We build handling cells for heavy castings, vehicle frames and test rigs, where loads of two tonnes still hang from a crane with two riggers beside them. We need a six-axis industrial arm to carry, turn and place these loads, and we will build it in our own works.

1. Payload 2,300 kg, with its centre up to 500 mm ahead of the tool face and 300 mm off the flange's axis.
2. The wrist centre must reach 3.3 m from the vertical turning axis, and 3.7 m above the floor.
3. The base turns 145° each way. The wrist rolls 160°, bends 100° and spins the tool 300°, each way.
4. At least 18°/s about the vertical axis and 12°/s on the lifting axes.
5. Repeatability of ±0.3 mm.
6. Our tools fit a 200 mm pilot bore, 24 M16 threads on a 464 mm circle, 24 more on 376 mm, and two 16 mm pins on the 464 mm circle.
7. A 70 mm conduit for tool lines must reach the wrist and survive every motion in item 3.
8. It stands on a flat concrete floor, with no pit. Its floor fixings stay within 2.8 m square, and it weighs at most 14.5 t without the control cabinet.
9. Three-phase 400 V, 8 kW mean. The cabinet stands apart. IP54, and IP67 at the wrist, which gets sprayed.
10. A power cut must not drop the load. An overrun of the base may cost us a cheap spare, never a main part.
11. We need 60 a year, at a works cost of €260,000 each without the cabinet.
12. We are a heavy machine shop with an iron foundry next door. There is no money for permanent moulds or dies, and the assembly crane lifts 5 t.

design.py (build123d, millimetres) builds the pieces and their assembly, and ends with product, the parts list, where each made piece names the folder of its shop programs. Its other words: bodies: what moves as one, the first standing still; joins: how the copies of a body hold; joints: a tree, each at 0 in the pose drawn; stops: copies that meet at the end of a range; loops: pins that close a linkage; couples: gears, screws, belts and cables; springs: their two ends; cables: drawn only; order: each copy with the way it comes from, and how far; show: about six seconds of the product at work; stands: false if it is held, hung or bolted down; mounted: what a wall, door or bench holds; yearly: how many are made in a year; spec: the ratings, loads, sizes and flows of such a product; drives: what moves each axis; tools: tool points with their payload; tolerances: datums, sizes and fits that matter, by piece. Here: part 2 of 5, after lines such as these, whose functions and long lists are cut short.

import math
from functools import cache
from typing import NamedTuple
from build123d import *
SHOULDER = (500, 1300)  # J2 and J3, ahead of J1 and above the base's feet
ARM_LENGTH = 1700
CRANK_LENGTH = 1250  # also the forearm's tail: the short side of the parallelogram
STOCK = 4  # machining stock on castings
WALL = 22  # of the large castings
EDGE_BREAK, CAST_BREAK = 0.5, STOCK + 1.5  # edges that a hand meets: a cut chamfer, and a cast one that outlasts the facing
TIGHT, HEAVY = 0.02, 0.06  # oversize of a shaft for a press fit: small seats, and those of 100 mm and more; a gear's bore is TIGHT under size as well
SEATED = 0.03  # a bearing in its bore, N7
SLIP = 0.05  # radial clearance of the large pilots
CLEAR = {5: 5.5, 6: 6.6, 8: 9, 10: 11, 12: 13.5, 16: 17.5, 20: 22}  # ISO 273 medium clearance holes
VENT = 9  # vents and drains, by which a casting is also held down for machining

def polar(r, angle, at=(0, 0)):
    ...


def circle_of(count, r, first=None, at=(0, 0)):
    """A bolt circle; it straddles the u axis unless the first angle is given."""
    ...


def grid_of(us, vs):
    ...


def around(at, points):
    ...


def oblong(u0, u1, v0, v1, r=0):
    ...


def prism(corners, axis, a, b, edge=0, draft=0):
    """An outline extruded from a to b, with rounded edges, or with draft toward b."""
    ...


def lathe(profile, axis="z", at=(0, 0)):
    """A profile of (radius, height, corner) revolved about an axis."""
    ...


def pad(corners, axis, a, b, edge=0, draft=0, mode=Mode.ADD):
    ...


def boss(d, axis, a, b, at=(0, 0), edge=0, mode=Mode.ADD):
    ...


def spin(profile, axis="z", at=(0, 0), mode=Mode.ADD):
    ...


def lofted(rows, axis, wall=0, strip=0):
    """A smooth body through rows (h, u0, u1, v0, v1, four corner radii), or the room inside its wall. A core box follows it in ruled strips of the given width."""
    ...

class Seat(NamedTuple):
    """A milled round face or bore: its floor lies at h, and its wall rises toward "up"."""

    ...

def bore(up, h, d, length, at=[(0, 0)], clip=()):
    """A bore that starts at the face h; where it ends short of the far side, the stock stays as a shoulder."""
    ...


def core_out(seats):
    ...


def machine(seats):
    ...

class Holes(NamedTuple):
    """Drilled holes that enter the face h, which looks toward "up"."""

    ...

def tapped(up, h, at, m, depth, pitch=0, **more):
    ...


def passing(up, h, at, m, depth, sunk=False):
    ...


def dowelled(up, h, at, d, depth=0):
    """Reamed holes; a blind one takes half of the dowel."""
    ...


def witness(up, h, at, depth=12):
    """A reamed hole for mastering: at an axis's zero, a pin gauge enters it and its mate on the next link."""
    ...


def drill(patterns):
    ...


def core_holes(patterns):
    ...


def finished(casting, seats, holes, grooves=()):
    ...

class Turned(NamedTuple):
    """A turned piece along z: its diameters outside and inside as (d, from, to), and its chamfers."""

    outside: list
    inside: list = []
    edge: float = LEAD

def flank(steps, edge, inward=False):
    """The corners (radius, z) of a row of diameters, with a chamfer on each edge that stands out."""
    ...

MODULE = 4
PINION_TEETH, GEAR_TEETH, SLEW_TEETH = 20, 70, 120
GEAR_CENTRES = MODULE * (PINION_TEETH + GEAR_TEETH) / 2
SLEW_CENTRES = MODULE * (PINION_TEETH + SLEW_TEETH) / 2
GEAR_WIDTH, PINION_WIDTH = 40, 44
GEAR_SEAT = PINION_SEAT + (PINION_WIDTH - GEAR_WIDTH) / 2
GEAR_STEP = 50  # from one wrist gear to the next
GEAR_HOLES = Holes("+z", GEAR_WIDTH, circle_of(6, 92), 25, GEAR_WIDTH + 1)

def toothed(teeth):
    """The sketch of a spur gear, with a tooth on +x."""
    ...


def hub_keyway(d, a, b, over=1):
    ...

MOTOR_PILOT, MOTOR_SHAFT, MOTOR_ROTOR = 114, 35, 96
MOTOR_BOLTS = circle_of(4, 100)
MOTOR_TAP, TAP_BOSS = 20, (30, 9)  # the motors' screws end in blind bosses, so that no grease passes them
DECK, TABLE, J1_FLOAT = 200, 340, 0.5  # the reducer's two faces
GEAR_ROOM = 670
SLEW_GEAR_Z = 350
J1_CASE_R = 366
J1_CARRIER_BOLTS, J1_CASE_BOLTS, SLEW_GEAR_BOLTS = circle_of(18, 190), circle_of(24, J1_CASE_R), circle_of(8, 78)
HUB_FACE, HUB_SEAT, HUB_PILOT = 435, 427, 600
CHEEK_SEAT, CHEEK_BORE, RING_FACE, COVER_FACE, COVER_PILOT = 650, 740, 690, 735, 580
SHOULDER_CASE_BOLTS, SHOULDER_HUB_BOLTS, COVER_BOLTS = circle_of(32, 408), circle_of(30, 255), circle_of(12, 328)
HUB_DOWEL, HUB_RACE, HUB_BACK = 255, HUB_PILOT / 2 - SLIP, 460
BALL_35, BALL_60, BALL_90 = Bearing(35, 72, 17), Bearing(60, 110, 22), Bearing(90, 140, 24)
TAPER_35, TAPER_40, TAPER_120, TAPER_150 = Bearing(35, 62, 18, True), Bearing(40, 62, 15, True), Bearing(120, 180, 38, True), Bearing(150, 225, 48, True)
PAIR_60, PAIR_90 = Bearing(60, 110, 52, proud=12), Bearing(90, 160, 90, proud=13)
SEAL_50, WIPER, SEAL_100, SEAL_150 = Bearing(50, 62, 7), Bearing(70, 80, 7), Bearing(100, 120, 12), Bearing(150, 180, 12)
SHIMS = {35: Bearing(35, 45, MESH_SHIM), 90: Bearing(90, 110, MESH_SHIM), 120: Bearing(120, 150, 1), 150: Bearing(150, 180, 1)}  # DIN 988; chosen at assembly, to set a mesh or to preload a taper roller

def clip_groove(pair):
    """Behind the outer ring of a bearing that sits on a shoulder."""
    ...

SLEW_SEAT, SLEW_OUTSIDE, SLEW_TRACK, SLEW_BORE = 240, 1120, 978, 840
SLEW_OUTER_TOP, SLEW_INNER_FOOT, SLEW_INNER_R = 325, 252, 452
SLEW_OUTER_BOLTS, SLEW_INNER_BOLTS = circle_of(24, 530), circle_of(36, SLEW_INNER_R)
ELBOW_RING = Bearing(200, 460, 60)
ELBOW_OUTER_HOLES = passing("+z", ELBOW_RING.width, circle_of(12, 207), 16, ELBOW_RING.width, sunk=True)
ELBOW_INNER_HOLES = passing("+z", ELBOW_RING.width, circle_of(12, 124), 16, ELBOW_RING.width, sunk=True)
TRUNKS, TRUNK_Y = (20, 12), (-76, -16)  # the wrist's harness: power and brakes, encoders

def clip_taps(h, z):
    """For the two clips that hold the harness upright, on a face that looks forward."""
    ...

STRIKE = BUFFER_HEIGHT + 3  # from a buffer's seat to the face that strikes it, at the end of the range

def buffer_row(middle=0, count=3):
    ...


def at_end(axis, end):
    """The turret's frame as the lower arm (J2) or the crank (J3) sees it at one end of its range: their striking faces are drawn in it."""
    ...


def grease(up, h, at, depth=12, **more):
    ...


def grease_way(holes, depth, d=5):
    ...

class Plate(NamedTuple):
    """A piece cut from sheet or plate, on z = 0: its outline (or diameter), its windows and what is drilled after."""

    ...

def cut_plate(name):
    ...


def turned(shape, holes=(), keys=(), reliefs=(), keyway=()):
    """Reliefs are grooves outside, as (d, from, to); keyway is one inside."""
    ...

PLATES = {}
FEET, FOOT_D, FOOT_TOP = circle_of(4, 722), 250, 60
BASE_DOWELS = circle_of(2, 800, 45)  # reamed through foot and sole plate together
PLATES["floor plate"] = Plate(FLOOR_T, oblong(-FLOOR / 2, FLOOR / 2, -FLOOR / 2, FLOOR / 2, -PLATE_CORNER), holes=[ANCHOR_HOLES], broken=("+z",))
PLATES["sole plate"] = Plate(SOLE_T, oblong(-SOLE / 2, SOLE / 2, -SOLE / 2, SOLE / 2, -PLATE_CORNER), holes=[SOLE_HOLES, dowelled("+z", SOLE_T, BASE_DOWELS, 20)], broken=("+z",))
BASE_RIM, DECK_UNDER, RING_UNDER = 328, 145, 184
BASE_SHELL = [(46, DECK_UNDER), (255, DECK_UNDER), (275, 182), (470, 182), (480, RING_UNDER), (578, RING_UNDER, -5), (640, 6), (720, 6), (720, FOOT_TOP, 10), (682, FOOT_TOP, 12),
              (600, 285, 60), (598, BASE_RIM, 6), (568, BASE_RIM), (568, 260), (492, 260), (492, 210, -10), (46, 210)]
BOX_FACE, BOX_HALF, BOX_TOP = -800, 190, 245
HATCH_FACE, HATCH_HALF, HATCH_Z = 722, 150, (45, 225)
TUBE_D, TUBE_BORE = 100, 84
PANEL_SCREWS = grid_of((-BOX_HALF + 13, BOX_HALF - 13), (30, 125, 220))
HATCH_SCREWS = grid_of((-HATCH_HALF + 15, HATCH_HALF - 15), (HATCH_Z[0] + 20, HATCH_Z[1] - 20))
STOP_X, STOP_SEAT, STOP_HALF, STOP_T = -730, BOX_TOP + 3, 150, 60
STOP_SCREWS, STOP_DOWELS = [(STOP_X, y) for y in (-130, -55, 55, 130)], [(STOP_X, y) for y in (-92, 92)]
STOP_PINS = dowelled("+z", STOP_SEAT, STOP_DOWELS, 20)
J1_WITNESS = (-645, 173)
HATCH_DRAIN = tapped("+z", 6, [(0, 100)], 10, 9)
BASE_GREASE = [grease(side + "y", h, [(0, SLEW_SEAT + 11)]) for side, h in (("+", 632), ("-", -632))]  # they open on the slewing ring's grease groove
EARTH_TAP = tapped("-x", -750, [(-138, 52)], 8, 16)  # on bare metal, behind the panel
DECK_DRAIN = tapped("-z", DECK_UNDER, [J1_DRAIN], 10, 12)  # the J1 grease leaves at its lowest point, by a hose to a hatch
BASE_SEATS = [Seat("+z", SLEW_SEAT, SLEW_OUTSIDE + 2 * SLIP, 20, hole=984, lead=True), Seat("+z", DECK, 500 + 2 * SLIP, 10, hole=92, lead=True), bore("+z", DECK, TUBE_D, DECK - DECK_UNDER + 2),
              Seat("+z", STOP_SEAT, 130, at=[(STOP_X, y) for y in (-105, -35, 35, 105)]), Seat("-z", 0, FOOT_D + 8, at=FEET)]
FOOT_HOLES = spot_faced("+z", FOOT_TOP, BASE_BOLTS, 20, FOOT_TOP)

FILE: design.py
BASE_HOLES = [dowelled("-z", 0, BASE_DOWELS, 20, FOOT_TOP + 1), tapped("+z", SLEW_SEAT, SLEW_OUTER_BOLTS, 20, 39), tapped("+z", DECK, J1_CARRIER_BOLTS, 20, 38),
              tapped("-x", BOX_FACE, PANEL_SCREWS, 8, 16), tapped("+y", HATCH_FACE, HATCH_SCREWS, 8, 16), tapped("-y", -HATCH_FACE, HATCH_SCREWS, 8, 16),
              tapped("+z", STOP_SEAT, STOP_SCREWS, 20, 40), STOP_PINS, witness("+z", BOX_TOP, J1_WITNESS),
              DECK_DRAIN, grease_way(DECK_DRAIN, DECK - DECK_UNDER + 1, 8), EARTH_TAP, *BASE_GREASE, *(grease_way(inlet, 76, 6) for inlet in BASE_GREASE)]


@cache
def base_casting():
    with BuildPart() as base:
        spin(BASE_SHELL)
        boss(FOOT_D, "z", -STOCK, FOOT_TOP, FEET)
        pad(oblong(BOX_FACE, -590, -BOX_HALF, BOX_HALF), "z", 6, BOX_TOP)
        pad(oblong(STOP_X - 35, STOP_X + 35, -STOP_HALF - 5, STOP_HALF + 5, 10), "z", BOX_TOP, STOP_SEAT + STOCK)
        for side in (1, -1):
            pad(oblong(-HATCH_HALF, HATCH_HALF, *HATCH_Z, 12), "y", side * 600, side * HATCH_FACE)
        for inlet in BASE_GREASE:
            boss(34, "y", math.copysign(595, inlet.h), inlet.h, inlet.at)
        with PolarLocations(0, 6, 30):
            add(prism([(240, 186), (240, DECK_UNDER - 10), (625, 60), (590, 186)], "y", -12, 12))  # ribs
        pad(oblong(-BOX_HALF + 26, BOX_HALF - 26, 32, 182, 15), "x", BOX_FACE - 1, -560, mode=Mode.SUBTRACT)
        for side in (1, -1):
            pad(oblong(-HATCH_HALF + 30, HATCH_HALF - 30, HATCH_Z[0] + 30, 182, 15), "y", side * 560, side * (HATCH_FACE + 1), mode=Mode.SUBTRACT)
        pad(oblong(-BOX_HALF + 10, -120, 20, 68, 8), "x", EARTH_TAP.h, EARTH_TAP.h + 28)
        core_out(BASE_SEATS)
    return base.part


def make_base():
    return finished(base_casting(), BASE_SEATS, [FOOT_HOLES, *BASE_HOLES])


TUBE_FOOT, TUBE_TOP = DECK_UNDER - 8, 455
CABLE_TUBE = Turned([(108, TUBE_FOOT, DECK_UNDER), (TUBE_D + HEAVY + TIGHT, DECK_UNDER, DECK), (TUBE_D - 0.1, DECK, TUBE_TOP)], [(TUBE_BORE, TUBE_FOOT, TUBE_TOP)])
PANEL_T = 8
INLETS, INLET_EARS = [(-78, 88), (-78, 163)], 82  # the two connectors for the cabinet's cables
INLET_SIZES = [((144, 96), (120, 82)), ((132, 44), (112, 35))]  # housing and panel cut-out of the heavy-duty sizes 48 B and 24 B
INLET_SCREWS = [(u + step, v) for u, v in INLETS for step in (-INLET_EARS, INLET_EARS)]
BATTERY_AT = (94, 110)
BATTERY_SCREWS = [(BATTERY_AT[0] + step, BATTERY_AT[1]) for step in (-58, 58)]
BOARD, BOARD_T, BOARD_CORNER, BOARD_AT, BOARD_HOLE = (100, 70), 1.6, 3, (92, 108), 3.2  # behind the panel
BOARD_SCREWS = grid_of((-45, 45), (-30, 30))
BOARD_PLUGS, BOARD_PLUG_HEIGHT = {"battery": (0, -26), "encoders": (-38, 0)}, 7
STANDOFF_D, STANDOFF_LENGTH = 4.2, 18
PLATES["connector panel"] = Plate(PANEL_T, oblong(-BOX_HALF, BOX_HALF, 12, BOX_TOP - 6, 8), [(CLEAR[8], PANEL_SCREWS), (20, [BATTERY_AT])], [oblong(u - a / 2, u + a / 2, v - b / 2, v + b / 2, 4) for (u, v), (_, (a, b)) in zip(INLETS, INLET_SIZES)],
                                  [tapped("+z", PANEL_T, INLET_SCREWS + BATTERY_SCREWS, 6, PANEL_T + 3), Holes("+z", PANEL_T, around(BOARD_AT, BOARD_SCREWS), STANDOFF_D, PANEL_T + 1)], broken=("+z",))
PLATES["base hatch"] = Plate(HATCH_DRAIN.h, oblong(-HATCH_HALF, HATCH_HALF, *HATCH_Z, 12), [(CLEAR[8], HATCH_SCREWS)], holes=[HATCH_DRAIN])
# The soft post of the J1 stop bends at 140 to 240 kN and takes up an overrun; it is then changed. Pins carry that force into both castings
STOP_POST, STOP_FOOT, STOP_TOP = 44, STOP_SEAT + 30, 390
STOP_SIDE = [(STOP_HALF, STOP_SEAT), (STOP_HALF, STOP_FOOT), (STOP_POST / 2, STOP_FOOT, 12), (STOP_POST / 2, STOP_TOP, 10)]
PLATES["stop block"] = Plate(STOP_T, STOP_SIDE + [(-u, *rest) for u, *rest in STOP_SIDE[::-1]],
                             holes=[passing("+y", STOP_FOOT, [(y, STOP_T / 2) for _, y in STOP_SCREWS], 20, STOP_FOOT - STOP_SEAT), dowelled("-y", STOP_SEAT, [(y, STOP_T / 2) for _, y in STOP_DOWELS], 20)])
DOG_X, DOG_T = 648, 16
DOG_SCREWS, DOG_DOWELS = [(DOG_X, y) for y in (-112, -42, 42, 112)], [(DOG_X, y) for y in (-77, 77)]
PLATES["stop dog"] = Plate(DOG_T, [(615, -140, 8), (735, -140, 8), (750, 0, 300), (735, 140, 8), (615, 140, 8)], [(CLEAR[16], DOG_SCREWS)], holes=[dowelled("+z", DOG_T, DOG_DOWELS, 20, DOG_T + 1)])

HOOK_X, HOOK_Y, HOOK_T, HOOK_DROP = 610, 200, 30, 34  # the dogs for limit switches, one on each side of the stop dog
HOOK_SCREWS = [(0, HOOK_T / 2 + step) for step in (-7.5, 7.5)]
PLATES["limit dog"] = Plate(HOOK_T, [(8, 0), (-8, 0), (-8, 10 - HOOK_DROP, 3), (-70, 10 - HOOK_DROP), (-70, -HOOK_DROP), (8, -HOOK_DROP, 3)], holes=[passing("-y", -HOOK_DROP, HOOK_SCREWS, 6, HOOK_DROP)])


def make_cable_tube():
    return turned(CABLE_TUBE)


@cache
def make_tube_grommet():
    r = TUBE_BORE / 2
    with BuildPart() as grommet:
        spin([(r - 3, -20), (r + 0.2, -20, -1), (r + 0.2, 0), (r + 7, 0), (r + 7, 5, 2), (r - 3, 5, 4)])
    return grommet.part


def make_connector_panel():
    return cut_plate("connector panel")


def make_base_hatch():
    return cut_plate("base hatch")


def make_stop_block():
    return cut_plate("stop block")


def make_stop_dog():
    return cut_plate("stop dog")


def make_limit_dog():
    return cut_plate("limit dog")


def make_battery_board():
    with BuildPart() as board:
        pad(oblong(-BOARD[0] / 2, BOARD[0] / 2, -BOARD[1] / 2, BOARD[1] / 2, BOARD_CORNER), "z", 0, BOARD_T)
        boss(BOARD_HOLE, "z", -1, BOARD_T + 1, BOARD_SCREWS, mode=Mode.SUBTRACT)
    return board.part


def make_standoff():
    with BuildPart() as standoff:
        spin(oblong(1.5, STANDOFF_D / 2, 0, STANDOFF_LENGTH))
    return standoff.part


def eared_box(size, height, ears, corner):
    """A bought housing on z = 0, with a screw ear at each end."""
    pad(oblong(-size[0] / 2, size[0] / 2, -size[1] / 2, size[1] / 2, corner), "z", 0, height)
    pad(oblong(-ears - 9, ears + 9, -14, 14, 6), "z", 0, EAR)
    drill([passing("+z", EAR, [(-ears, 0), (ears, 0)], 6, EAR)])


EAR, EARS, JUNCTION_HEIGHT, INLET_HEIGHT = 6, 58, 48, 85
GLANDS, GLAND_HEIGHT = (29, 20), 16  # across the M25 glands of the power leads and the M16 glands of the encoder leads


class Outlet(NamedTuple):
    """A cable outlet box, and where the power and the encoder leads leave its lid."""

    size: tuple
    ears: float
    glands: tuple


SHOULDER_OUTLET = Outlet((96, 72), EARS, (grid_of((-22, 22), (16,)), grid_of((-22, 22), (-18,))))
WRIST_OUTLET = Outlet((120, 120), 70, (grid_of((-20,), (-38, 38, 0)), grid_of((24,), (-38, 38, 0))))


@cache
def make_inlet(k):
    size, (a, b) = INLET_SIZES[k]
    with BuildPart() as inlet:
        eared_box(size, 60, INLET_EARS, 8)
        boss(40, "z", 60, INLET_HEIGHT, edge=3)
        pad(oblong(2 - a / 2, a / 2 - 2, 2 - b / 2, b / 2 - 2, 4), "z", -20, 0)
    return inlet.part


def make_battery_case():
    with BuildPart() as case:
        eared_box((96, 80), 62, EARS, 8)
        pad(oblong(-44, 44, -36, 36, 8), "z", 62, 70)  # its cap
    return case.part


def make_junction_box(outlet):
    with BuildPart() as box:
        eared_box(outlet.size, JUNCTION_HEIGHT - GLAND_HEIGHT, outlet.ears, 8)
        for d, places in zip(GLANDS, outlet.glands):
            spin([(0, JUNCTION_HEIGHT - GLAND_HEIGHT), (d / 2, JUNCTION_HEIGHT - GLAND_HEIGHT), (d / 2, JUNCTION_HEIGHT, -3), (0, JUNCTION_HEIGHT)], at=places)
    return box.part


# ---------------------------------------------------------------- turret
SKIRT_R, SKIRT_UNDER, TURRET_FOOT, TURRET_FLOOR = 690, 334, 370, 400
CHEEK_IN, CHEEK_OUT, CHEEK_R, SILL, SHELF = 440, 640, 472, 640, 1590
J1_MOTOR_FACE = SLEW_GEAR_Z + GEAR_WIDTH + GEAR_SEAT
J1_MOTOR_ANGLE, TUBE_SEAL_SEAT, GEAR_ROOM_TOP = 205, 424, 410
J1_MOTOR_AT = polar(SLEW_CENTRES, J1_MOTOR_ANGLE)
BOWL = [(640, TURRET_FOOT), (800, 500, 500), (1010, 770, 700), (1160, 1100, 600), (1160, 1900)]
CHEEK = [(-262, TURRET_FOOT), (SHOULDER[0] + CHEEK_R, TURRET_FOOT), (SHOULDER[0] + CHEEK_R, SHOULDER[1] + CHEEK_R, CHEEK_R - 4), (150, SHOULDER[1] + CHEEK_R, CHEEK_R - 4)]
CHEEK_ROOM = [(-232, TURRET_FLOOR + 2, 20), (SHOULDER[0] + CHEEK_R - WALL, TURRET_FLOOR + 2), (SHOULDER[0] + CHEEK_R - WALL, SHOULDER[1] + CHEEK_R - WALL, CHEEK_R - 4 - WALL), (167, SHOULDER[1] + CHEEK_R - WALL, CHEEK_R - 4 - WALL)]
TRUNNION, BALANCER_Y, TRUNNION_IN, TRUNNION_OUT = (-255, 1300), -250, 270, 390  # the balancer's pivot; its bosses, from its middle plane
CHEEK_TAIL = [(-262, TURRET_FOOT), (100, TURRET_FOOT), (200, SHELF), (-50, SHELF, 10), (-70, 1410, 100), (-345, 1380, 70), (-345, 1215, 70), (-190, 1130, 150), (-195, 720, 120), (-262, SILL, 20)]
BALANCER_POST = [(-660, 390), (-70, 390), (-50, 1040, 200), (-170, 1385, 75), (-340, 1385, 75), (-400, 1090, 400), (-610, SILL, 100), (-660, SILL)]
RAIL_R, RAILS = 503, [(17, 59), (122, 164)]  # the arcs that take adjustable stops
RAIL_HOLES = [polar(RAIL_R, a + 3 + (b - a - 6) * k / 6, SHOULDER) for a, b in RAILS for k in range(7)]
CHEEK_PADS, PAD_RISE = [(-25, 730), (560, 730)], 12
PAD_TAPS = [(u + du, v + dv) for u, v in CHEEK_PADS for du, dv in grid_of((-48, 48), (-45, 45))]
JUNCTION_AT, CABLE_WAY = (380, 720), 44
CLAMP_FOOT, CLAMP_SCREWS = 70, 55  # conduit clamps: axis to foot; screws along the conduit
SILL_LEAN, SILL_FACE, SILL_BUFFERS = 32, 1008, [(305, y) for y in buffer_row(-20)]
PIN_BOLTS, PIN_D = 56, 60
TURRET_DRAINS = Holes("-z", SKIRT_UNDER, [polar(677, a) for a in (80, 100, 150, 170, 190, 210, 260, 280)], VENT, 24)
TURRET_RAIL_TAPS = [tapped(side + "y", sign * CHEEK_OUT, RAIL_HOLES, 10, 54) for side, sign in (("+", 1), ("-", -1))]
TURRET_HUB = J1_MOTOR_FACE - 3
TURRET_SEATS = [Seat("-z", TABLE, SLEW_TRACK + 2 * SLIP, TABLE - SKIRT_UNDER, hole=GEAR_ROOM - 8, lead=True), bore("-z", TABLE, GEAR_ROOM, 8), Seat("-z", TUBE_SEAL_SEAT, SEAL_100.outside, 14, hole=106, lead=True),
                Seat("-z", SKIRT_UNDER, 290, at=[(DOG_X, 0)]),
                Seat("+z", J1_MOTOR_FACE, 244, at=[J1_MOTOR_AT], hole=MOTOR_PILOT - 8), bore("+z", J1_MOTOR_FACE, MOTOR_PILOT, 8, [J1_MOTOR_AT]),
                *(seat for side, sign in (("+y", 1), ("-y", -1)) for seat in (Seat(side, sign * CHEEK_SEAT, 906, at=[SHOULDER], hole=CHEEK_BORE - 8), bore(side, sign * CHEEK_SEAT, CHEEK_BORE, 24, [SHOULDER])))]
# The turret is screwed down from above, at those holes of the ring and the reducer that its cheeks, sill, post and motor leave open to a driver
RING_ANGLES = [*range(-175, -110, 10), *range(-65, -20, 10), *range(25, 70, 10), *range(115, 170, 10)]
CASE_ANGLES = [142.5 - 15 * k for k in range(19)]
TURRET_RING_HOLES = passing("+z", TURRET_FLOOR, [polar(SLEW_INNER_R, a) for a in RING_ANGLES], 20, TURRET_FLOOR - TABLE, sunk=True)
TURRET_CASE_HOLES = passing("+z", TURRET_HUB, [polar(J1_CASE_R, a) for a in CASE_ANGLES], 16, TURRET_HUB - TABLE, sunk=True)
# J2 and J3 have buffers at both ends: J2 on the sill and on the right cheek's shelf, J3 on the rear floor and on a horn of the sill
FLOOR_BUFFER_X = -490
HORN_LEAN, HORN_FACE, HORN_AT, HORN_Y = 69, 905, -504, 315  # the horn's face lies in a frame that leans by that angle
BUFFER_TAPS = [tapped("+z", SILL_FACE, SILL_BUFFERS, 10, 20, tilt=(0, SILL_LEAN, 0)), tapped("+z", SHELF, [(x, -505) for x in buffer_row(-4)], 10, 20),
               tapped("+z", TURRET_FLOOR, [(FLOOR_BUFFER_X, y) for y in buffer_row(286)], 10, 20), tapped("+z", HORN_FACE, [(HORN_AT, y) for y in buffer_row(HORN_Y, 2)], 10, 20, tilt=(0, HORN_LEAN, 0))]
TURRET_CLIPS = clip_taps(-45, 730)
J2_WITNESS, J3_WITNESS = (600, 1855), (-45, 1240)
CHEEK_BOSSES = [(CHEEK_PADS[0][0], z) for z in (925, 1010)]


def ears_at(at, spread=EARS):
    return around(at, [(-spread, 0), (spread, 0)])


TURRET_PLUGS = tapped("+z", TURRET_HUB, [polar(230, angle) for angle in (120, 290)], 10, 28)  # grease inlet and vent
J1_MOTOR_TAPS = tapped("+z", J1_MOTOR_FACE, around(J1_MOTOR_AT, MOTOR_BOLTS), 12, MOTOR_TAP)
TURRET_HOLES = [tapped("-z", SKIRT_UNDER, DOG_SCREWS, 16, 27), dowelled("-z", SKIRT_UNDER, DOG_DOWELS, 20, 27), witness("-z", SKIRT_UNDER, J1_WITNESS, 24),
                tapped("-z", SKIRT_UNDER, [(HOOK_X + x, y) for _, x in HOOK_SCREWS for y in (-HOOK_Y, HOOK_Y)], 6, 14), witness("-y", -610, J2_WITNESS, 41), witness("+y", CHEEK_IN + 50, J3_WITNESS, 51),
                J1_MOTOR_TAPS, TURRET_PLUGS, *BUFFER_TAPS, TURRET_CLIPS, tapped("+z", TURRET_FLOOR, [polar(595, angle) for angle in (136, 159, 164, 169)], 10, 20),
                tapped("-y", -CHEEK_OUT - PAD_RISE, ears_at(CHEEK_PADS[1], CLAMP_SCREWS), 8, 16)]
for side, sign in (("+y", 1), ("-y", -1)):
    TURRET_HOLES += [tapped(side, sign * CHEEK_SEAT, around(SHOULDER, SHOULDER_CASE_BOLTS), 20, 36), tapped(side, sign * (CHEEK_OUT + PAD_RISE), PAD_TAPS + CHEEK_BOSSES, 12, 20),
                     tapped(side, sign * CHEEK_OUT, ears_at(JUNCTION_AT), 6, 14), Holes(side, BALANCER_Y + sign * TRUNNION_OUT, [TRUNNION], PIN_D, 124, fine=True),
                     tapped(side, BALANCER_Y + sign * TRUNNION_OUT, circle_of(6, PIN_BOLTS, at=TRUNNION), 8, 16)]


def sector(r0, r1, a, b, at=(0, 0)):
    """The outline of a piece of a ring."""
    half = math.cos(math.radians(b - a) / 2)
    return [polar(r0, a, at), polar(r1, a, at), (*polar(r1 / half, (a + b) / 2, at), r1 - 1), polar(r1, b, at), polar(r0, b, at), (*polar(r0 / half, (a + b) / 2, at), r0 - 1)]


def bowl(wall=0):
    """The turret's front flares from the skirt to the cheeks."""
    return lathe([(0, TURRET_FOOT), *((r - wall * 1.3, z, *c) for r, z, *c in BOWL), (0, BOWL[-1][1])]).rotate(Axis.Z, 180)


@cache
def turret_cheeks():
    """Both cheeks and the sill between them, hollow."""
    with BuildPart() as room:
        for sign in (1, -1):
            pad(CHEEK_ROOM, "y", sign * (CHEEK_IN + WALL), sign * (CHEEK_OUT - WALL))
        pad([(452, TURRET_FLOOR + 2, 15), (950, TURRET_FLOOR + 2), (950, SILL - WALL), (560, SILL - WALL, 60)], "y", -CHEEK_IN - 40, CHEEK_IN + 40)
        add(bowl(WALL), mode=Mode.INTERSECT)
        boss(916, "y", CHEEK_SEAT - 66, CHEEK_OUT, SHOULDER, mode=Mode.SUBTRACT)
        boss(916, "y", -CHEEK_SEAT + 66, -CHEEK_OUT, SHOULDER, mode=Mode.SUBTRACT)
    with BuildPart() as cheeks:
        pad(CHEEK, "y", -CHEEK_OUT, CHEEK_OUT)
        with BuildPart(mode=Mode.PRIVATE) as slot:
            pad([(-CHEEK_IN, SILL, 110), (CHEEK_IN, SILL, 110), (CHEEK_IN, 1900), (-CHEEK_IN, 1900)], "x", 560, 1200)
            pad([(-400, 300), (430, 300), (430, 430, 60), (600, SILL + 130), (600, 1900), (-400, 1900)], "y", -CHEEK_IN, CHEEK_IN)
        add(slot.part, mode=Mode.SUBTRACT)
        add(bowl(), mode=Mode.INTERSECT)
        pad(CHEEK_TAIL, "y", -CHEEK_OUT, -CHEEK_OUT + 45)
        pad([(160, SHELF), (-90, SHELF, 6), (-90, SHELF - 36), (160, SHELF - 36)], "y", -CHEEK_OUT + 45, -472)
        pad([(160, SHELF - 36), (-90, SHELF - 36), (60, 1370)], "y", -500, -472)
        add(room.part, mode=Mode.SUBTRACT)
    return cheeks.part

@cache
def turret_casting():
    with BuildPart() as turret:
        add(turret_cheeks())
        spin([(0, SKIRT_UNDER), (SKIRT_R, SKIRT_UNDER, -3), (SKIRT_R, 356, -4), (622, 356), (622, TURRET_FOOT + 2), (636, TURRET_FOOT + 2), (636, TURRET_FLOOR), (404, TURRET_FLOOR, -6), (394, TURRET_HUB, -6), (0, TURRET_HUB)])
        spin([(0, TURRET_FLOOR - 10), (118, TURRET_FLOOR - 10), (118, J1_MOTOR_FACE + STOCK, -CAST_BREAK), (0, J1_MOTOR_FACE + STOCK)], at=J1_MOTOR_AT)
        pad(oblong(DOG_X - 34, DOG_X + 30, -132, 132, 20), "z", SKIRT_UNDER - STOCK, TURRET_FOOT + 6)
        pad(BALANCER_POST, "y", BALANCER_Y + TRUNNION_IN, BALANCER_Y + TRUNNION_IN + 45)
        pad(sector(630, 668, 175, 251), "z", TURRET_FOOT + 2, SILL - 4)  # the low wall round the J1 motor
        for sign in (1, -1):
            boss(150, "y", BALANCER_Y + sign * TRUNNION_IN, BALANCER_Y + sign * TRUNNION_OUT, TRUNNION)
            spin([(0, sign * (CHEEK_OUT - 10)), (450, sign * (CHEEK_OUT - 10)), (450, sign * (CHEEK_SEAT + STOCK), -CAST_BREAK), (0, sign * (CHEEK_SEAT + STOCK))], "y", SHOULDER)
            for a, b in RAILS:
                pad(sector(460, RAIL_R + 22, a, b, SHOULDER), "y", sign * (CHEEK_OUT - 50), sign * CHEEK_OUT)
            for u, v in CHEEK_PADS:
                pad(oblong(u - 75, u + 75, v - 70, v + 70, 12), "y", sign * (CHEEK_OUT - 10), sign * (CHEEK_OUT + PAD_RISE))
            boss(CHEEK_BORE + 16, "y", sign * (CHEEK_IN - 1), sign * (CHEEK_SEAT - 23), SHOULDER, mode=Mode.SUBTRACT)
            boss(CABLE_WAY, "y", sign * (CHEEK_OUT - WALL - 1), sign * (CHEEK_OUT + 1), JUNCTION_AT, mode=Mode.SUBTRACT)
            pad(oblong(130, 400, 520, 770, 50), "y", sign * (CHEEK_IN - 1), sign * (CHEEK_IN + WALL + 1), mode=Mode.SUBTRACT)  # cable window
        pad([(540, 1755), (660, 1735), (645, 1880, 8), (565, 1880, 8)], "y", -610, -570)  # the mastering lugs
        pad(around(J3_WITNESS, oblong(-25, 55, -45, 45)), "y", CHEEK_IN, CHEEK_IN + 50)
        pad(oblong(-55, 5, CHEEK_BOSSES[0][1] - 30, CHEEK_BOSSES[1][1] + 30, 8), "y", CHEEK_OUT - 10, CHEEK_OUT + PAD_RISE)
        boss(44, "y", -CHEEK_OUT + 10, -CHEEK_OUT - PAD_RISE, CHEEK_BOSSES)
        for x, z in ((935, 1020), (850, 875)):  # lugs for clamps and slings
            pad([(x + 15, z + 85), (x + 60, z + 12), (x + 60, z - 12), (x - 55, z - 70), (x - 20, z)], "y", -600, -555)
        pad(oblong(TRUNK_Y[0] - 36, BALANCER_Y + TRUNNION_IN + 45, TURRET_CLIPS.at[0][1] - 25, TURRET_CLIPS.at[0][1] + 25, 10), "x", TURRET_CLIPS.h - 24, TURRET_CLIPS.h)
        boss(60, "x", -690, -610, (-50, 480), mode=Mode.SUBTRACT)
        with Locations(Rot(0, HORN_LEAN, 0)):
            add(prism([(HORN_AT - 35, HORN_FACE), (-325, HORN_FACE), (-325, 690), (-365, 690), (HORN_AT - 35, HORN_FACE - 45)], "y", HORN_Y - 60, HORN_Y + 60))
        with Locations(Rot(0, SILL_LEAN, 0)):
            add(prism(oblong(190, 380, -150, 110, 25), "z", SILL_FACE, SILL_FACE - 60, draft=-15))
        pad([(600, SILL - 10), (850, SILL - 10), (690, 745), (600, SILL + 130)], "y", -140, 100)
        pad([(635, SILL - 40), (790, SILL - 40), (790, SILL - 5, 20), (670, 712, 20), (635, 712, 20)], "y", -108, 68, mode=Mode.SUBTRACT)
        pad([(502, 523), (712, 600), (634, 803, 18)], "y", HORN_Y - 36, HORN_Y + 36, mode=Mode.SUBTRACT)
        boss(PIN_D - 10, "y", BALANCER_Y - TRUNNION_OUT - 1, BALANCER_Y + TRUNNION_OUT + 1, TRUNNION, mode=Mode.SUBTRACT)
        boss(GEAR_ROOM - 8, "z", SKIRT_UNDER - 1, GEAR_ROOM_TOP, mode=Mode.SUBTRACT)
        boss(MOTOR_PILOT - 8, "z", GEAR_ROOM_TOP - 20, J1_MOTOR_FACE + STOCK + 1, J1_MOTOR_AT, mode=Mode.SUBTRACT)
        boss(TAP_BOSS[0], "z", GEAR_ROOM_TOP - TAP_BOSS[1], GEAR_ROOM_TOP + 1, J1_MOTOR_TAPS.at)
        boss(106, "z", 400, J1_MOTOR_FACE + 1, mode=Mode.SUBTRACT)
        core_out(TURRET_SEATS)
    return turret.part


def make_turret():
    return finished(turret_casting(), TURRET_SEATS, [TURRET_DRAINS, *TURRET_RAIL_TAPS, TURRET_RING_HOLES, TURRET_CASE_HOLES, *TURRET_HOLES])


# ---------------------------------------------------------------- shoulder gear cover: z counts outward, y up
SHOULDER_MOTOR_ANGLES = (207, 333)
SHOULDER_MOTORS = [polar(GEAR_CENTRES, a) for a in SHOULDER_MOTOR_ANGLES]
COVER_R, COVER_TOP, COVER_ROOM, SPARE_BOSS = 350, COVER_FACE - 4, COVER_FACE - 24, (0, 140)
COVER_PLUGS = tapped("+z", COVER_FACE + 4, circle_of(4, 80, at=SPARE_BOSS), 10, 33)
COVER_DRAIN = tapped("+z", COVER_FACE, [(0, -250)], 10, 29)
COVER_WINDOW = tapped("+z", COVER_TOP, [(160, 155)], 42, 25, 2)  # to look at the gear
COVER_SEATS = [Seat("-z", RING_FACE, 2 * COVER_R + 14, 10, spigot=COVER_PILOT - 2 * SLIP), Seat("+z", COVER_FACE, 244, at=SHOULDER_MOTORS, hole=MOTOR_PILOT - 8), bore("+z", COVER_FACE, MOTOR_PILOT, 26, SHOULDER_MOTORS)]
COVER_HOLES = [passing("+z", COVER_TOP, COVER_BOLTS, 12, COVER_TOP - RING_FACE), tapped("+z", COVER_FACE, [p for at in SHOULDER_MOTORS for p in around(at, MOTOR_BOLTS)], 12, MOTOR_TAP), COVER_DRAIN, COVER_WINDOW]


@cache
def shoulder_cover_casting():
    r, low = COVER_PILOT / 2 + STOCK, RING_FACE - STOCK
    with BuildPart() as cover:
        spin([(0, COVER_ROOM), (272, COVER_ROOM, 12), (274, low - 4), (r - 0.5, low - 4), (r, low), (COVER_R, low, -CAST_BREAK), (COVER_R - 2, COVER_TOP, 6), (0, COVER_TOP)])
        spin([(0, COVER_TOP - 1), (118, COVER_TOP - 1), (118, COVER_FACE + STOCK, -CAST_BREAK), (0, COVER_FACE + STOCK)], at=SHOULDER_MOTORS)
        spin([(0, COVER_TOP - 1), (104, COVER_TOP - 1), (100, COVER_PLUGS.h, 3), (0, COVER_PLUGS.h)], at=SPARE_BOSS)
        spin([(0, COVER_TOP - 1), (20, COVER_TOP - 1), (18, COVER_DRAIN.h), (0, COVER_DRAIN.h)], at=COVER_DRAIN.at)
        boss(TAP_BOSS[0], "z", COVER_ROOM - TAP_BOSS[1], COVER_ROOM + 1, COVER_HOLES[1].at)
        spin([(0, COVER_ROOM - 1), (53, COVER_ROOM - 1), (53.5, COVER_FACE + STOCK + 1), (0, COVER_FACE + STOCK + 1)], at=SHOULDER_MOTORS, mode=Mode.SUBTRACT)
    return cover.part


def make_shoulder_cover():
    return finished(shoulder_cover_casting(), COVER_SEATS, [COVER_PLUGS, *COVER_HOLES])


def pinion_shape(reach):
    """The blank of a motor pinion; a neck carries it past the gears behind its own."""
    return Turned([(58, 0, reach)] * bool(reach) + [(MODULE * (PINION_TEETH + 2), reach, reach + PINION_WIDTH)], [(MOTOR_SHAFT + 0.02, 0, reach + PINION_WIDTH)], 0.5)


def gear_shape(d):
    return Turned([(MODULE * (GEAR_TEETH + 2), 0, GEAR_WIDTH)], [(d - TIGHT, 0, GEAR_WIDTH)], 0.5)


def hub_gear_shape(d, hub, length, inside):
    """The gear of a wrist tube. Its hub stops on that tube's bearing, and its back holds the bearing of the next shaft inside."""
    return Turned([*gear_shape(d).outside, (hub, GEAR_WIDTH, GEAR_WIDTH + length)], [(inside.outside + TIGHT, 0, inside.width), (d - TIGHT, inside.width, GEAR_WIDTH + length)], 0.5)


J5_GEAR, J4_GEAR = hub_gear_shape(60, 76, GEAR_STEP - GEAR_WIDTH, BALL_35), hub_gear_shape(90, 110, 30, BALL_60)


def spur_gear(shape, teeth, holes=()):
    (d, a, b), (_, start, end) = shape.inside[-1], max(shape.outside)
    with BuildPart() as gear:
        extrude(Pos(0, 0, start) * toothed(teeth), end - start, dir=(0, 0, 1))
        for hub, low, high in (step for step in shape.outside if step != max(shape.outside)):
            spin([(0, low), (hub / 2, low, -shape.edge * (low < start)), (hub / 2, high, -shape.edge * (high > end)), (0, high)])
        spin([(0, 0), *flank(shape.inside, shape.edge, True), (0, b)], mode=Mode.SUBTRACT)
        hub_keyway(d, a, b)
        drill(holes)
    return gear.part


def make_pinion():
    return spur_gear(pinion_shape(0), PINION_TEETH)


def make_middle_pinion():
    return spur_gear(pinion_shape(GEAR_STEP), PINION_TEETH)


def make_long_pinion():
    return spur_gear(pinion_shape(2 * GEAR_STEP), PINION_TEETH)


def make_gear_35():
    return spur_gear(gear_shape(35), GEAR_TEETH, [GEAR_HOLES])


def make_gear_60():
    return spur_gear(gear_shape(60), GEAR_TEETH, [GEAR_HOLES])


def make_j5_gear():
    return spur_gear(J5_GEAR, GEAR_TEETH, [GEAR_HOLES])


def make_gear_90():
    return spur_gear(J4_GEAR, GEAR_TEETH, [GEAR_HOLES])


SLEW_GEAR_BORE = 124
SLEW_GEAR_SEATS = [bore("-z", 0, SLEW_GEAR_BORE, GEAR_WIDTH + 0.5)]
SLEW_GEAR_HOLES = [passing("+z", GEAR_WIDTH, SLEW_GEAR_BOLTS, 8, GEAR_WIDTH), Holes("+z", GEAR_WIDTH, circle_of(8, 160), 50, GEAR_WIDTH + 1)]


def make_slew_gear():
    with BuildPart() as gear:
        extrude(toothed(SLEW_TEETH), GEAR_WIDTH, dir=(0, 0, 1))
        machine(SLEW_GEAR_SEATS)
        drill(SLEW_GEAR_HOLES)
    return gear.part


PLATES["pinion washer"] = Plate(5, 50, [(CLEAR[10], [(0, 0)])])
PLATES["gear washer"] = Plate(6, 80, [(CLEAR[12], [(0, 0)])])
PLATES["gear spacer"] = Plate(GEAR_STEP - GEAR_WIDTH, 48, [(35.5, [(0, 0)])])


def make_pinion_washer():
    return cut_plate("pinion washer")


def make_gear_washer():
    return cut_plate("gear washer")


def make_gear_spacer():
    return cut_plate("gear spacer")


# ---------------------------------------------------------------- lower arm: origin on J2, z along it
ARM_ROWS = [(-100, -100, 200, -400, 190, 40, 60, 60, 40), (100, -108, 370, -422, 190, 40, 90, 60, 40), (350, -105, 470, -428, 192, 40, 120, 70, 40), (620, -100, 525, -432, 250, 40, 130, 80, 40),
            (900, -115, 485, -518, 352, 40, 140, 70, 40), (1100, -150, 440, -530, 364, 40, 150, 60, 40), (1350, -190, 355, -495, 364, 40, 150, 45, 40), (1550, -170, 215, -432, 361, 40, 90, 40, 40), (1700, -110, 110, -410, 358, 40, 50, 40, 40)]
ELBOW = (0, ARM_LENGTH)
FORK_RIGHT, FORK_LEFT, CROTCH = -285, 210, 1320
CROTCH_BACK, CROTCH_FALL = -50, 28  # behind this line the crotch falls away, for the forearm's belly at full reach
FOOT_CLIPS, CROTCH_CLIPS = clip_taps(-40, -128), clip_taps(158, CROTCH + 25)  # under the foot, near the J2 axis, and on a bridge over the crotch
ARM_BACK, ARM_COVER = -122, (-100, 30, 300, 800)
ARM_COVER_SCREWS = grid_of((ARM_COVER[0] + 12, ARM_COVER[1] - 12), (ARM_COVER[2] + 12, ARM_COVER[3] - 12))
ARM_BACK_BOSSES, BACK_BOSS_FACE = [(y, 1440) for y in (-375, 285)], -200
BIG_EAR, BIG_EAR_FACE, ELBOW_RING_SEAT, RING_WALL = 570, 370, 290, 40
SMALL_EAR, SMALL_EAR_FACE, SMALL_CAP_SEAT, ELBOW_CUP_SEAT = 400, -440, -405, -294
ROD_PIN, LUG_IN, LUG_OUT, EYE_BORE = (-220, 0), 40, 85, 75
ARM_EYE, ARM_EYE_D, ARM_EYE_BOSSES = (140, 1075), 146, grid_of((-120, 110), (-125, 120))
ARM_SIDES, HAMMER_FACE = (-540, 374), -545
HAMMER = [(-92, SHELF + STRIKE), (84, SHELF + STRIKE), (96, 1680), (-50, 1770), (-125, 1670)]  # the lug that strikes the shelf's buffers
ARM_HUB_FACE, ARM_CUP_SEAT = 195, 160
ARM_BUFFERS = [tapped("+x", 540, [(y, 650) for y in buffer_row(-25)], 10, 20), tapped("+x", 505, [(y, 975) for y in buffer_row(-130)], 10, 20),
               tapped("-x", ARM_BACK, [(y, 880) for middle in (-110, 110) for y in buffer_row(middle, 2)], 10, 20)]
BIG_CAP_SCREWS, SMALL_CAP_SCREWS = circle_of(6, 275), circle_of(6, 136)
ARM_GREASE = [grease("-x", -BIG_EAR / 2 - 4, [(320, ARM_LENGTH)]), grease("+z", ARM_LENGTH + SMALL_EAR / 2 + 4, [(0, -352)]), grease("-x", -142, [(150, 0)])]
ARM_SEATS = [Seat("-y", -HUB_SEAT, HUB_PILOT, HUB_FACE - HUB_SEAT, hole=400, lead=True), Seat("-y", SMALL_CAP_SEAT, 300, 30, [ELBOW], 250), Seat("-y", ELBOW_CUP_SEAT, TAPER_150.outside - SEATED, 46, [ELBOW], SEAL_150.outside - 2 * STOCK, lead=True),
             Seat("+y", BIG_EAR_FACE, BIG_EAR + 12, at=[ELBOW], hole=ELBOW_RING.outside + 20), Seat("+y", ELBOW_RING_SEAT, ELBOW_RING.outside, RING_WALL, [ELBOW], 360, lead=True),
             Seat("+y", ARM_CUP_SEAT, TAPER_120.outside - SEATED, ARM_HUB_FACE - ARM_CUP_SEAT, hole=160, lead=True)]
ARM_HOLES = [tapped("-y", -HUB_SEAT, SHOULDER_HUB_BOLTS, 20, 36), dowelled("-y", -HUB_SEAT, [(HUB_DOWEL, 0)], 12), tapped("+y", ELBOW_RING_SEAT, around(ELBOW, ELBOW_OUTER_HOLES.at), 16, 32), tapped("+y", BIG_EAR_FACE, around(ELBOW, BIG_CAP_SCREWS), 6, 14),
             tapped("-y", SMALL_CAP_SEAT, around(ELBOW, SMALL_CAP_SCREWS), 6, 14), Holes("+y", BALANCER_Y + LUG_OUT, [ROD_PIN], EYE_BORE, 174, fine=True), tapped("+y", BALANCER_Y + LUG_OUT, circle_of(6, PIN_BOLTS, at=ROD_PIN), 8, 16),
             tapped("-y", ARM_SIDES[0], around(ARM_EYE, ARM_EYE_BOSSES), 12, 20), tapped("+y", ARM_SIDES[1], around(ARM_EYE, ARM_EYE_BOSSES), 12, 20), *ARM_BUFFERS, FOOT_CLIPS, CROTCH_CLIPS,
             tapped("-x", ARM_BACK, ARM_COVER_SCREWS, 6, 14), tapped("-x", BACK_BOSS_FACE, ARM_BACK_BOSSES, 12, 20), witness("-y", HAMMER_FACE, (J2_WITNESS[0] - SHOULDER[0], J2_WITNESS[1] - SHOULDER[1])),
             Holes("-y", ELBOW_CUP_SEAT, [ELBOW], SEAL_150.outside, SEAL_150.width + 2, fine=True),
             *ARM_GREASE, *(grease_way(inlet, depth) for inlet, depth in zip(ARM_GREASE, (66, 45, 66)))]


def fork_slot(wall=0):
    right, left = FORK_RIGHT - wall, FORK_LEFT + wall
    slot = prism([(right, CROTCH - wall, 70 + wall), (left, CROTCH - wall, 70 + wall), (left, 2100), (right, 2100)], "x", -400, 700)
    return slot + slot.rotate(Axis((CROTCH_BACK, 0, CROTCH), (0, 1, 0)), -CROTCH_FALL)


@cache
def arm_casting(strip=0):
    with BuildPart() as room:
        add(lofted(ARM_ROWS, "z", WALL))
        pad(oblong(-300, 700, -600, 600), "z", ARM_ROWS[0][0] + WALL, ARM_LENGTH - 170, mode=Mode.INTERSECT)
        add(fork_slot(WALL), mode=Mode.SUBTRACT)
        boss(BIG_EAR - 20, "y", 0, 600, ELBOW, mode=Mode.SUBTRACT)
    with BuildPart() as arm:
        add(lofted(ARM_ROWS, "z", strip=strip))
        add(fork_slot(), mode=Mode.SUBTRACT)
        pad([(440, 560), (540, 600, 20), (540, 700, 20), (440, 760)], "y", -135, 85, edge=12)  # the pads of the stop buffers
        pad([(420, 740), (505, 880, 60), (505, 1020, 60), (380, 1200)], "y", -300, 90, edge=20)
        add(at_end("J2", 0) * prism([(u, v, 12) for u, v in HAMMER], "y", -420, HAMMER_FACE))
        pad(oblong(*ARM_COVER, 8), "x", ARM_BACK, ARM_BACK + 30)
        pad(oblong(-175, 175, 845, 915, 20), "x", ARM_BACK, ARM_BACK + 30)
        spin([(0, BACK_BOSS_FACE + 30), (28, BACK_BOSS_FACE + 30), (28, BACK_BOSS_FACE, 6), (0, BACK_BOSS_FACE)], "x", ARM_BACK_BOSSES)
        add(room.part, mode=Mode.SUBTRACT)
        add(at_end("J2", 0) * prism([(-75, 1648, 10), (45, 1648, 10), (45, 1680, 10), (-44, 1735, 10), (-92, 1672, 10)], "y", -390, HAMMER_FACE + 24), mode=Mode.SUBTRACT)
        spin([(0, FORK_LEFT - 5), (BIG_EAR / 2, FORK_LEFT - 5, 20), (BIG_EAR / 2, BIG_EAR_FACE + STOCK), (0, BIG_EAR_FACE + STOCK)], "y", ELBOW)
        spin([(0, FORK_RIGHT + 3), (SMALL_EAR / 2, FORK_RIGHT + 3, -10), (SMALL_EAR / 2, SMALL_EAR_FACE, 18), (168, SMALL_EAR_FACE, 8), (150, SMALL_CAP_SEAT - 20), (0, SMALL_CAP_SEAT - 20)], "y", ELBOW)
        spin([(0, -HUB_FACE), (338, -HUB_FACE, -4), (338, -375, -10), (0, -375)], "y")
        boss(270, "y", 130, ARM_HUB_FACE, edge=-4)
        lug = [(-95, -95), (-305, -85, 75), (-305, 85, 75), (-95, 250)]
        for sign in (1, -1):
            pad(lug, "y", BALANCER_Y + sign * LUG_IN, BALANCER_Y + sign * LUG_OUT)
        for root, face in zip((-492, 330), ARM_SIDES):
            spin([(0, root), (28, root), (28, face, 6), (0, face)], "y", around(ARM_EYE, ARM_EYE_BOSSES))
        for inlet in ARM_GREASE:
            boss(30, inlet.up[1], inlet.h, inlet.h - 20 * (1 if inlet.up[0] == "+" else -1), inlet.at)
        boss(ARM_EYE_D, "y", -560, 400, ARM_EYE, mode=Mode.SUBTRACT)
        for y in (-385, 285):
            pad(oblong(y - 36, y + 36, 1130, 1330, 35), "x", -220, -90, mode=Mode.SUBTRACT)  # core windows in the back
        for window in ((70, 140, 430, 690, 34), (ARM_COVER[0] + 28, ARM_COVER[1] - 28, 400, 700, 30), (BALANCER_Y - 115, BALANCER_Y + 115, 555, 745, 90)):  # the last leaves room for the balancer's head
            pad(oblong(*window), "x", -150, -60, mode=Mode.SUBTRACT)
        pad(oblong(0, 270, -180, 90, 50), "z", CROTCH - WALL - 2, CROTCH + 2, mode=Mode.SUBTRACT)  # the harness comes out here
        pad(oblong(-195, 105, CROTCH - WALL + 2, CROTCH + 42, 10), "x", CROTCH_CLIPS.h - WALL, CROTCH_CLIPS.h)
        pad(oblong(TRUNK_Y[0] - 36, TRUNK_Y[1] + 16, -150, ARM_ROWS[0][0] + 12, 10), "x", FOOT_CLIPS.h - WALL, FOOT_CLIPS.h)
        pad(oblong(FOOT_CLIPS.h, 140, -160, 70, 40), "z", ARM_ROWS[0][0] - 1, ARM_ROWS[0][0] + WALL + 1, mode=Mode.SUBTRACT)  # and goes in here
        spin([(0, -HUB_FACE - 1), (200, -HUB_FACE - 1), (200, -405, -10), (70, -405), (70, -370), (0, -370)], "y", mode=Mode.SUBTRACT)
        boss(160, "y", 143, ARM_HUB_FACE, mode=Mode.SUBTRACT)
        boss(360, "y", FORK_LEFT - 10, BIG_EAR_FACE, ELBOW, mode=Mode.SUBTRACT)
        boss(SEAL_150.outside - 2 * STOCK, "y", FORK_RIGHT + 10, SMALL_EAR_FACE, ELBOW, mode=Mode.SUBTRACT)
        boss(250, "y", ELBOW_CUP_SEAT - 46, SMALL_EAR_FACE, ELBOW, mode=Mode.SUBTRACT)
        boss(330, "y", ELBOW_CUP_SEAT - 52, SMALL_CAP_SEAT + 25, ELBOW, edge=-8, mode=Mode.SUBTRACT)
        boss(ELBOW_RING.outside + 20, "y", ELBOW_RING_SEAT + RING_WALL, BIG_EAR_FACE + STOCK + 1, ELBOW, mode=Mode.SUBTRACT)
        boss(440, "y", FORK_LEFT - 6, FORK_LEFT + 20, ELBOW, mode=Mode.SUBTRACT)
        core_out(ARM_SEATS)
        core_holes(ARM_HOLES)
    return arm.part


def make_lower_arm():
    return finished(arm_casting(), ARM_SEATS, ARM_HOLES)


PLATES["arm cover"] = Plate(3, oblong(-ARM_COVER[1], -ARM_COVER[0], *ARM_COVER[2:], 8), [(CLEAR[6], [(-y, z) for y, z in ARM_COVER_SCREWS])], broken=("+z",))


def make_arm_cover():
    return cut_plate("arm cover")


# The elbow turns on a crossed roller ring at the left and a taper roller at the right
STUB_SEAT, ELBOW_SEAT, PILOT_DEPTH, HUB_D = -267, 192, 8, 290
ELBOW_HUB = Turned([(HUB_D - 0.06, ELBOW_SEAT, ELBOW_RING_SEAT), (ELBOW_RING.bore - 0.04, ELBOW_RING_SEAT, ELBOW_RING_SEAT + 12)], [(150, ELBOW_SEAT, ELBOW_RING_SEAT + 12)])
ELBOW_HUB_HOLES = passing("+z", ELBOW_RING_SEAT, ELBOW_INNER_HOLES.at, 16, ELBOW_RING_SEAT - ELBOW_SEAT)
SLEEVE_SEAT, SLEEVE_RIM, SLEEVE_TOP = 200, 276, 287
SLEEVE_BOLTS, CONE_SEAT = circle_of(8, 60), SLEEVE_RIM - SHIMS[150].width - TAPER_150.width
SLEEVE_HOLES = passing("+z", SLEEVE_TOP, SLEEVE_BOLTS, 10, SLEEVE_TOP - SLEEVE_SEAT)
ELBOW_STUB = Turned([(TAPER_150.bore - 0.04, SLEEVE_SEAT, CONE_SEAT), (TAPER_150.bore + HEAVY, CONE_SEAT, SLEEVE_RIM), (170, SLEEVE_RIM, SLEEVE_TOP)])
PLATES["large elbow cap"] = Plate(5, BIG_EAR, [(CLEAR[6], BIG_CAP_SCREWS)], broken=("+z",))
PLATES["small elbow cap"] = Plate(5, 296, [(CLEAR[6], SMALL_CAP_SCREWS)])


def make_elbow_hub():
    return turned(ELBOW_HUB, [ELBOW_HUB_HOLES])


def make_elbow_stub():
    return turned(ELBOW_STUB, [SLEEVE_HOLES])


def make_large_elbow_cap():
    return cut_plate("large elbow cap")


def make_small_elbow_cap():
    return cut_plate("small elbow cap")


# ---------------------------------------------------------------- crank, weight and rear link: origin on J3, the pin toward -x
LINK_Y, LINK_GAP, LINK_OUT, FORK_PIN_BORE = 315, 60, 110, 110  # its middle plane; the forks' faces from there
PIVOT = (-CRANK_LENGTH, 0)
LINK_LEAN, LINK_ROOM = 55, 92  # how far the link leans back from square; room beside its axis
CAP_D, CAP_T, CAP_SCREWS = 220, 12, circle_of(12, 95)
CRANK_NOSE = -1480
CRANK_SIDE = [(0, -270), (-950, -240, 300), (-1290, -160, 150), (CRANK_NOSE + 10, 10), (CRANK_NOSE + 10, 420), (-1410, 420, 20), (-1330, 200, 80), (0, 250)]
CRANK_ROOM = [(-290, -234, 30), (-945, -215, 200), (-1090, -180, 30), (-1090, 183, 30), (-290, 214, 30)]
WEIGHT_BOLTS = grid_of((LINK_Y - 110, LINK_Y + 110), (110, 350))
WEIGHT_DOWELS = grid_of((LINK_Y - 110, LINK_Y + 110), (230,))  # the weight hangs on them while its screws go in
WEIGHT_PADS, WEIGHT_PINS = WEIGHT_BOLTS + WEIGHT_DOWELS, dowelled("-x", CRANK_NOSE, WEIGHT_DOWELS, 20)
CRANK_SEATS = [Seat("+y", HUB_SEAT, HUB_PILOT, HUB_FACE - HUB_SEAT, hole=400, lead=True), Seat("-y", ARM_CUP_SEAT + TAPER_120.width + SHIMS[120].width, 164, 41, spigot=TAPER_120.bore + HEAVY), Seat("-x", CRANK_NOSE, 110, at=WEIGHT_PADS)]


def fork_holes():
    """The link pin's bore through both cheeks of a fork, and the cap's screws."""
    return [Holes("+y", LINK_Y + LINK_OUT, [PIVOT], FORK_PIN_BORE, 2 * LINK_OUT + 2, fine=True), tapped("+y", LINK_Y + LINK_OUT, around(PIVOT, CAP_SCREWS), 8, 16)]


CRANK_HOLES = [tapped("+y", HUB_SEAT, SHOULDER_HUB_BOLTS, 20, 36), dowelled("+y", HUB_SEAT, [(-HUB_DOWEL, 0)], 12), tapped("-x", CRANK_NOSE, WEIGHT_BOLTS, 20, 40), WEIGHT_PINS, *fork_holes(),
               witness("+y", HUB_FACE - 2, (J3_WITNESS[0] - SHOULDER[0], J3_WITNESS[1] - SHOULDER[1]))]


def link_notch():
    """The room that the link leans back into."""
    foot = polar(LINK_ROOM, 180 + LINK_LEAN, PIVOT)
    end = polar(1000, 90 + LINK_LEAN, foot)
    return prism([foot, end, (PIVOT[0], end[1]), PIVOT], "y", LINK_Y - LINK_GAP, LINK_Y + LINK_GAP)

@cache
def crank_casting():
    low, high = LINK_Y - LINK_OUT, LINK_Y + LINK_OUT
    with BuildPart() as crank:
        pad(CRANK_SIDE, "y", low, high, edge=10)
        spin([(0, low - 2), (280, low - 2, 20), (295, 375, -8), (338, 375, -8), (338, HUB_FACE, -4), (0, HUB_FACE)], "y")
        pad(oblong(LINK_Y - 190, LINK_Y + 190, 35, 425, 30), "x", CRANK_NOSE + 6, CRANK_NOSE + 62, edge=5)
        boss(100, "x", CRANK_NOSE - STOCK, CRANK_NOSE + 10, WEIGHT_PADS)
        spin([(0, ARM_CUP_SEAT + 2), (64, ARM_CUP_SEAT + 2), (64, 195), (76, 195), (76, low + 5), (0, low + 5)], "y")  # the stub under the lower arm
        pad(around(CRANK_HOLES[-1].at[0], oblong(-25, 25, -45, 45, 8)), "y", high - 10, CRANK_HOLES[-1].h)
        heel, horn = TURRET_FLOOR + STRIKE, at_end("J3", 0) * Rot(0, HORN_LEAN, 0)
        add(at_end("J3", 1) * prism([(FLOOR_BUFFER_X - 50, heel), (FLOOR_BUFFER_X + 50, heel), (FLOOR_BUFFER_X + 70, heel + 30), (FLOOR_BUFFER_X - 90, heel + 30)], "y", low + 2, high - 2))
        face = HORN_FACE + STRIKE  # the finger that strikes the horn's buffers: a flange and its web
        add(horn * prism(oblong(HORN_AT - 270, HORN_AT + 32, face, face + 30), "y", HORN_Y - 56, HORN_Y + 56))
        add(horn * prism([(HORN_AT - 310, face + 30), (HORN_AT + 32, face + 30), (HORN_AT + 32, face + 60), (HORN_AT - 420, face + 250)], "y", HORN_Y - 18, HORN_Y + 18))
        with BuildPart(mode=Mode.SUBTRACT):  # the pocket round the link's cap
            pad([(-1040, -130, 40), (-1040, 175, 40), (-1340, 165, 40), (-1340, -50), (-1260, -130, 40)], "y", high - 10, high + 1)
            boss(CAP_D + 30, "y", high - 11, high + 2, PIVOT, mode=Mode.SUBTRACT)
        pad(CRANK_ROOM, "y", low + 30, high - 30, mode=Mode.SUBTRACT)
        pad([(-100, -226, 20), (-360, -222, 20), (-360, 200, 20), (-100, 210, 20)], "y", low + 32, 370, mode=Mode.SUBTRACT)
        spin([(0, low + 30), (250, low + 30, -12), (255, 372, -12), (100, 372), (100, 402), (200, 402, -10), (200, HUB_FACE + 1), (0, HUB_FACE + 1)], "y", mode=Mode.SUBTRACT)
        pad([(-1385, -135, 130), (-1130, -135, 70), (-1100, -40, 60), (-400, 260), (-1385, 260)], "y", LINK_Y - LINK_GAP, LINK_Y + LINK_GAP, mode=Mode.SUBTRACT)
        add(link_notch(), mode=Mode.SUBTRACT)
        pad([(low - 1, 180), (low + 14, 250), (low - 1, 250)], "x", -560, -320, mode=Mode.SUBTRACT)  # room for the lower arm's corner
        pad(oblong(-900, -600, -140, 110, 45), "y", low - 1, high + 1, mode=Mode.SUBTRACT)
        core_holes(CRANK_HOLES)
        core_out(CRANK_SEATS[:1])
    return crank.part


def make_crank():
    return finished(crank_casting(), CRANK_SEATS, CRANK_HOLES)


WEIGHT_HALF, WEIGHT_Z, WEIGHT_END, WEIGHT_GRIP = 255, (20, 440), -2200, 305
WEIGHT_PLAN = [(CRANK_NOSE - 6, LINK_Y - WEIGHT_HALF + 50), (CRANK_NOSE - 90, LINK_Y - WEIGHT_HALF), (-2010, LINK_Y - WEIGHT_HALF), (WEIGHT_END, LINK_Y - 170), (WEIGHT_END, LINK_Y + 170), (-2010, LINK_Y + WEIGHT_HALF), (CRANK_NOSE - 90, LINK_Y + WEIGHT_HALF), (CRANK_NOSE - 6, LINK_Y + WEIGHT_HALF - 50)]
WEIGHT_SEATS = [Seat("+x", CRANK_NOSE, 80, at=WEIGHT_PADS)]
WEIGHT_SLOTS = [(step, end) for side in (1, -1) for step, end in ((side * 55, WEIGHT_END + 44), (side * 165, WEIGHT_END + 110))]  # cored from the front to even walls
WEIGHT_HOLES = [passing("+x", CRANK_NOSE, WEIGHT_BOLTS, 20, WEIGHT_GRIP), dowelled("+x", CRANK_NOSE, WEIGHT_DOWELS, 20), tapped("+z", WEIGHT_Z[1], grid_of((-1620, -1980), (LINK_Y - 218, LINK_Y + 218)), 24, 40, 3)]


@cache
def weight_casting():
    with BuildPart() as weight:
        pad([(u, v, 25) for u, v in WEIGHT_PLAN], "z", *WEIGHT_Z, edge=14)
        boss(70, "x", CRANK_NOSE - 10, CRANK_NOSE + STOCK, WEIGHT_PADS)
        boss(50, "x", CRANK_NOSE - WEIGHT_GRIP, WEIGHT_END - 1, WEIGHT_BOLTS, mode=Mode.SUBTRACT)
        for step, end in WEIGHT_SLOTS:
            pad(oblong(LINK_Y + step - 18, LINK_Y + step + 18, WEIGHT_Z[0] + 44, WEIGHT_Z[1] - 44, 17), "x", CRANK_NOSE, end, mode=Mode.SUBTRACT)
        pad(oblong(LINK_Y - 150, LINK_Y + 150, WEIGHT_Z[0] + 46, WEIGHT_Z[1] - 46, 17), "x", WEIGHT_END + 42, WEIGHT_END + 80, mode=Mode.SUBTRACT)
        add(link_notch(), mode=Mode.SUBTRACT)
        pad([(WEIGHT_END - 9, WEIGHT_Z[0] + 44), (WEIGHT_END + 99, WEIGHT_Z[0] - 4), (WEIGHT_END - 9, WEIGHT_Z[0] - 4)], "y", 0, 2 * LINK_Y, mode=Mode.SUBTRACT)  # clears the anchors with the buffers pressed flat
        boss(100, "y", LINK_Y + 165, LINK_Y + WEIGHT_HALF + 1, (-1660, 200), mode=Mode.SUBTRACT)
    return weight.part


def make_counterweight():
    return finished(weight_casting(), WEIGHT_SEATS, WEIGHT_HOLES)


LINK_EYE, LINK_EYE_T, LINK_WIDE, LINK_THICK, LINK_WEB = 230, 110, 160, 100, 28
LINK_BOSSES = [(0, z) for z in (500, 850, 1200)]
LINK_ENDS = [(0, 0), (0, ARM_LENGTH)]
LINK_GREASE = [grease("-x", -LINK_EYE / 2 - 5, [(0, ARM_LENGTH)]), grease("-x", -LINK_EYE / 2 - 5, [(0, 0)])]
LINK_SEATS = [Seat("+y", LINK_EYE_T / 2, LINK_EYE + 14, at=LINK_ENDS, hole=PAIR_90.outside - 12), bore("+y", LINK_EYE_T / 2, PAIR_90.outside - SEATED, (LINK_EYE_T + PAIR_90.width) / 2, LINK_ENDS, clip_groove(PAIR_90))]
LINK_HOLES = [tapped("+y", 40, LINK_BOSSES, 12, 20), *LINK_GREASE, *(grease_way(inlet, 44) for inlet in LINK_GREASE)]
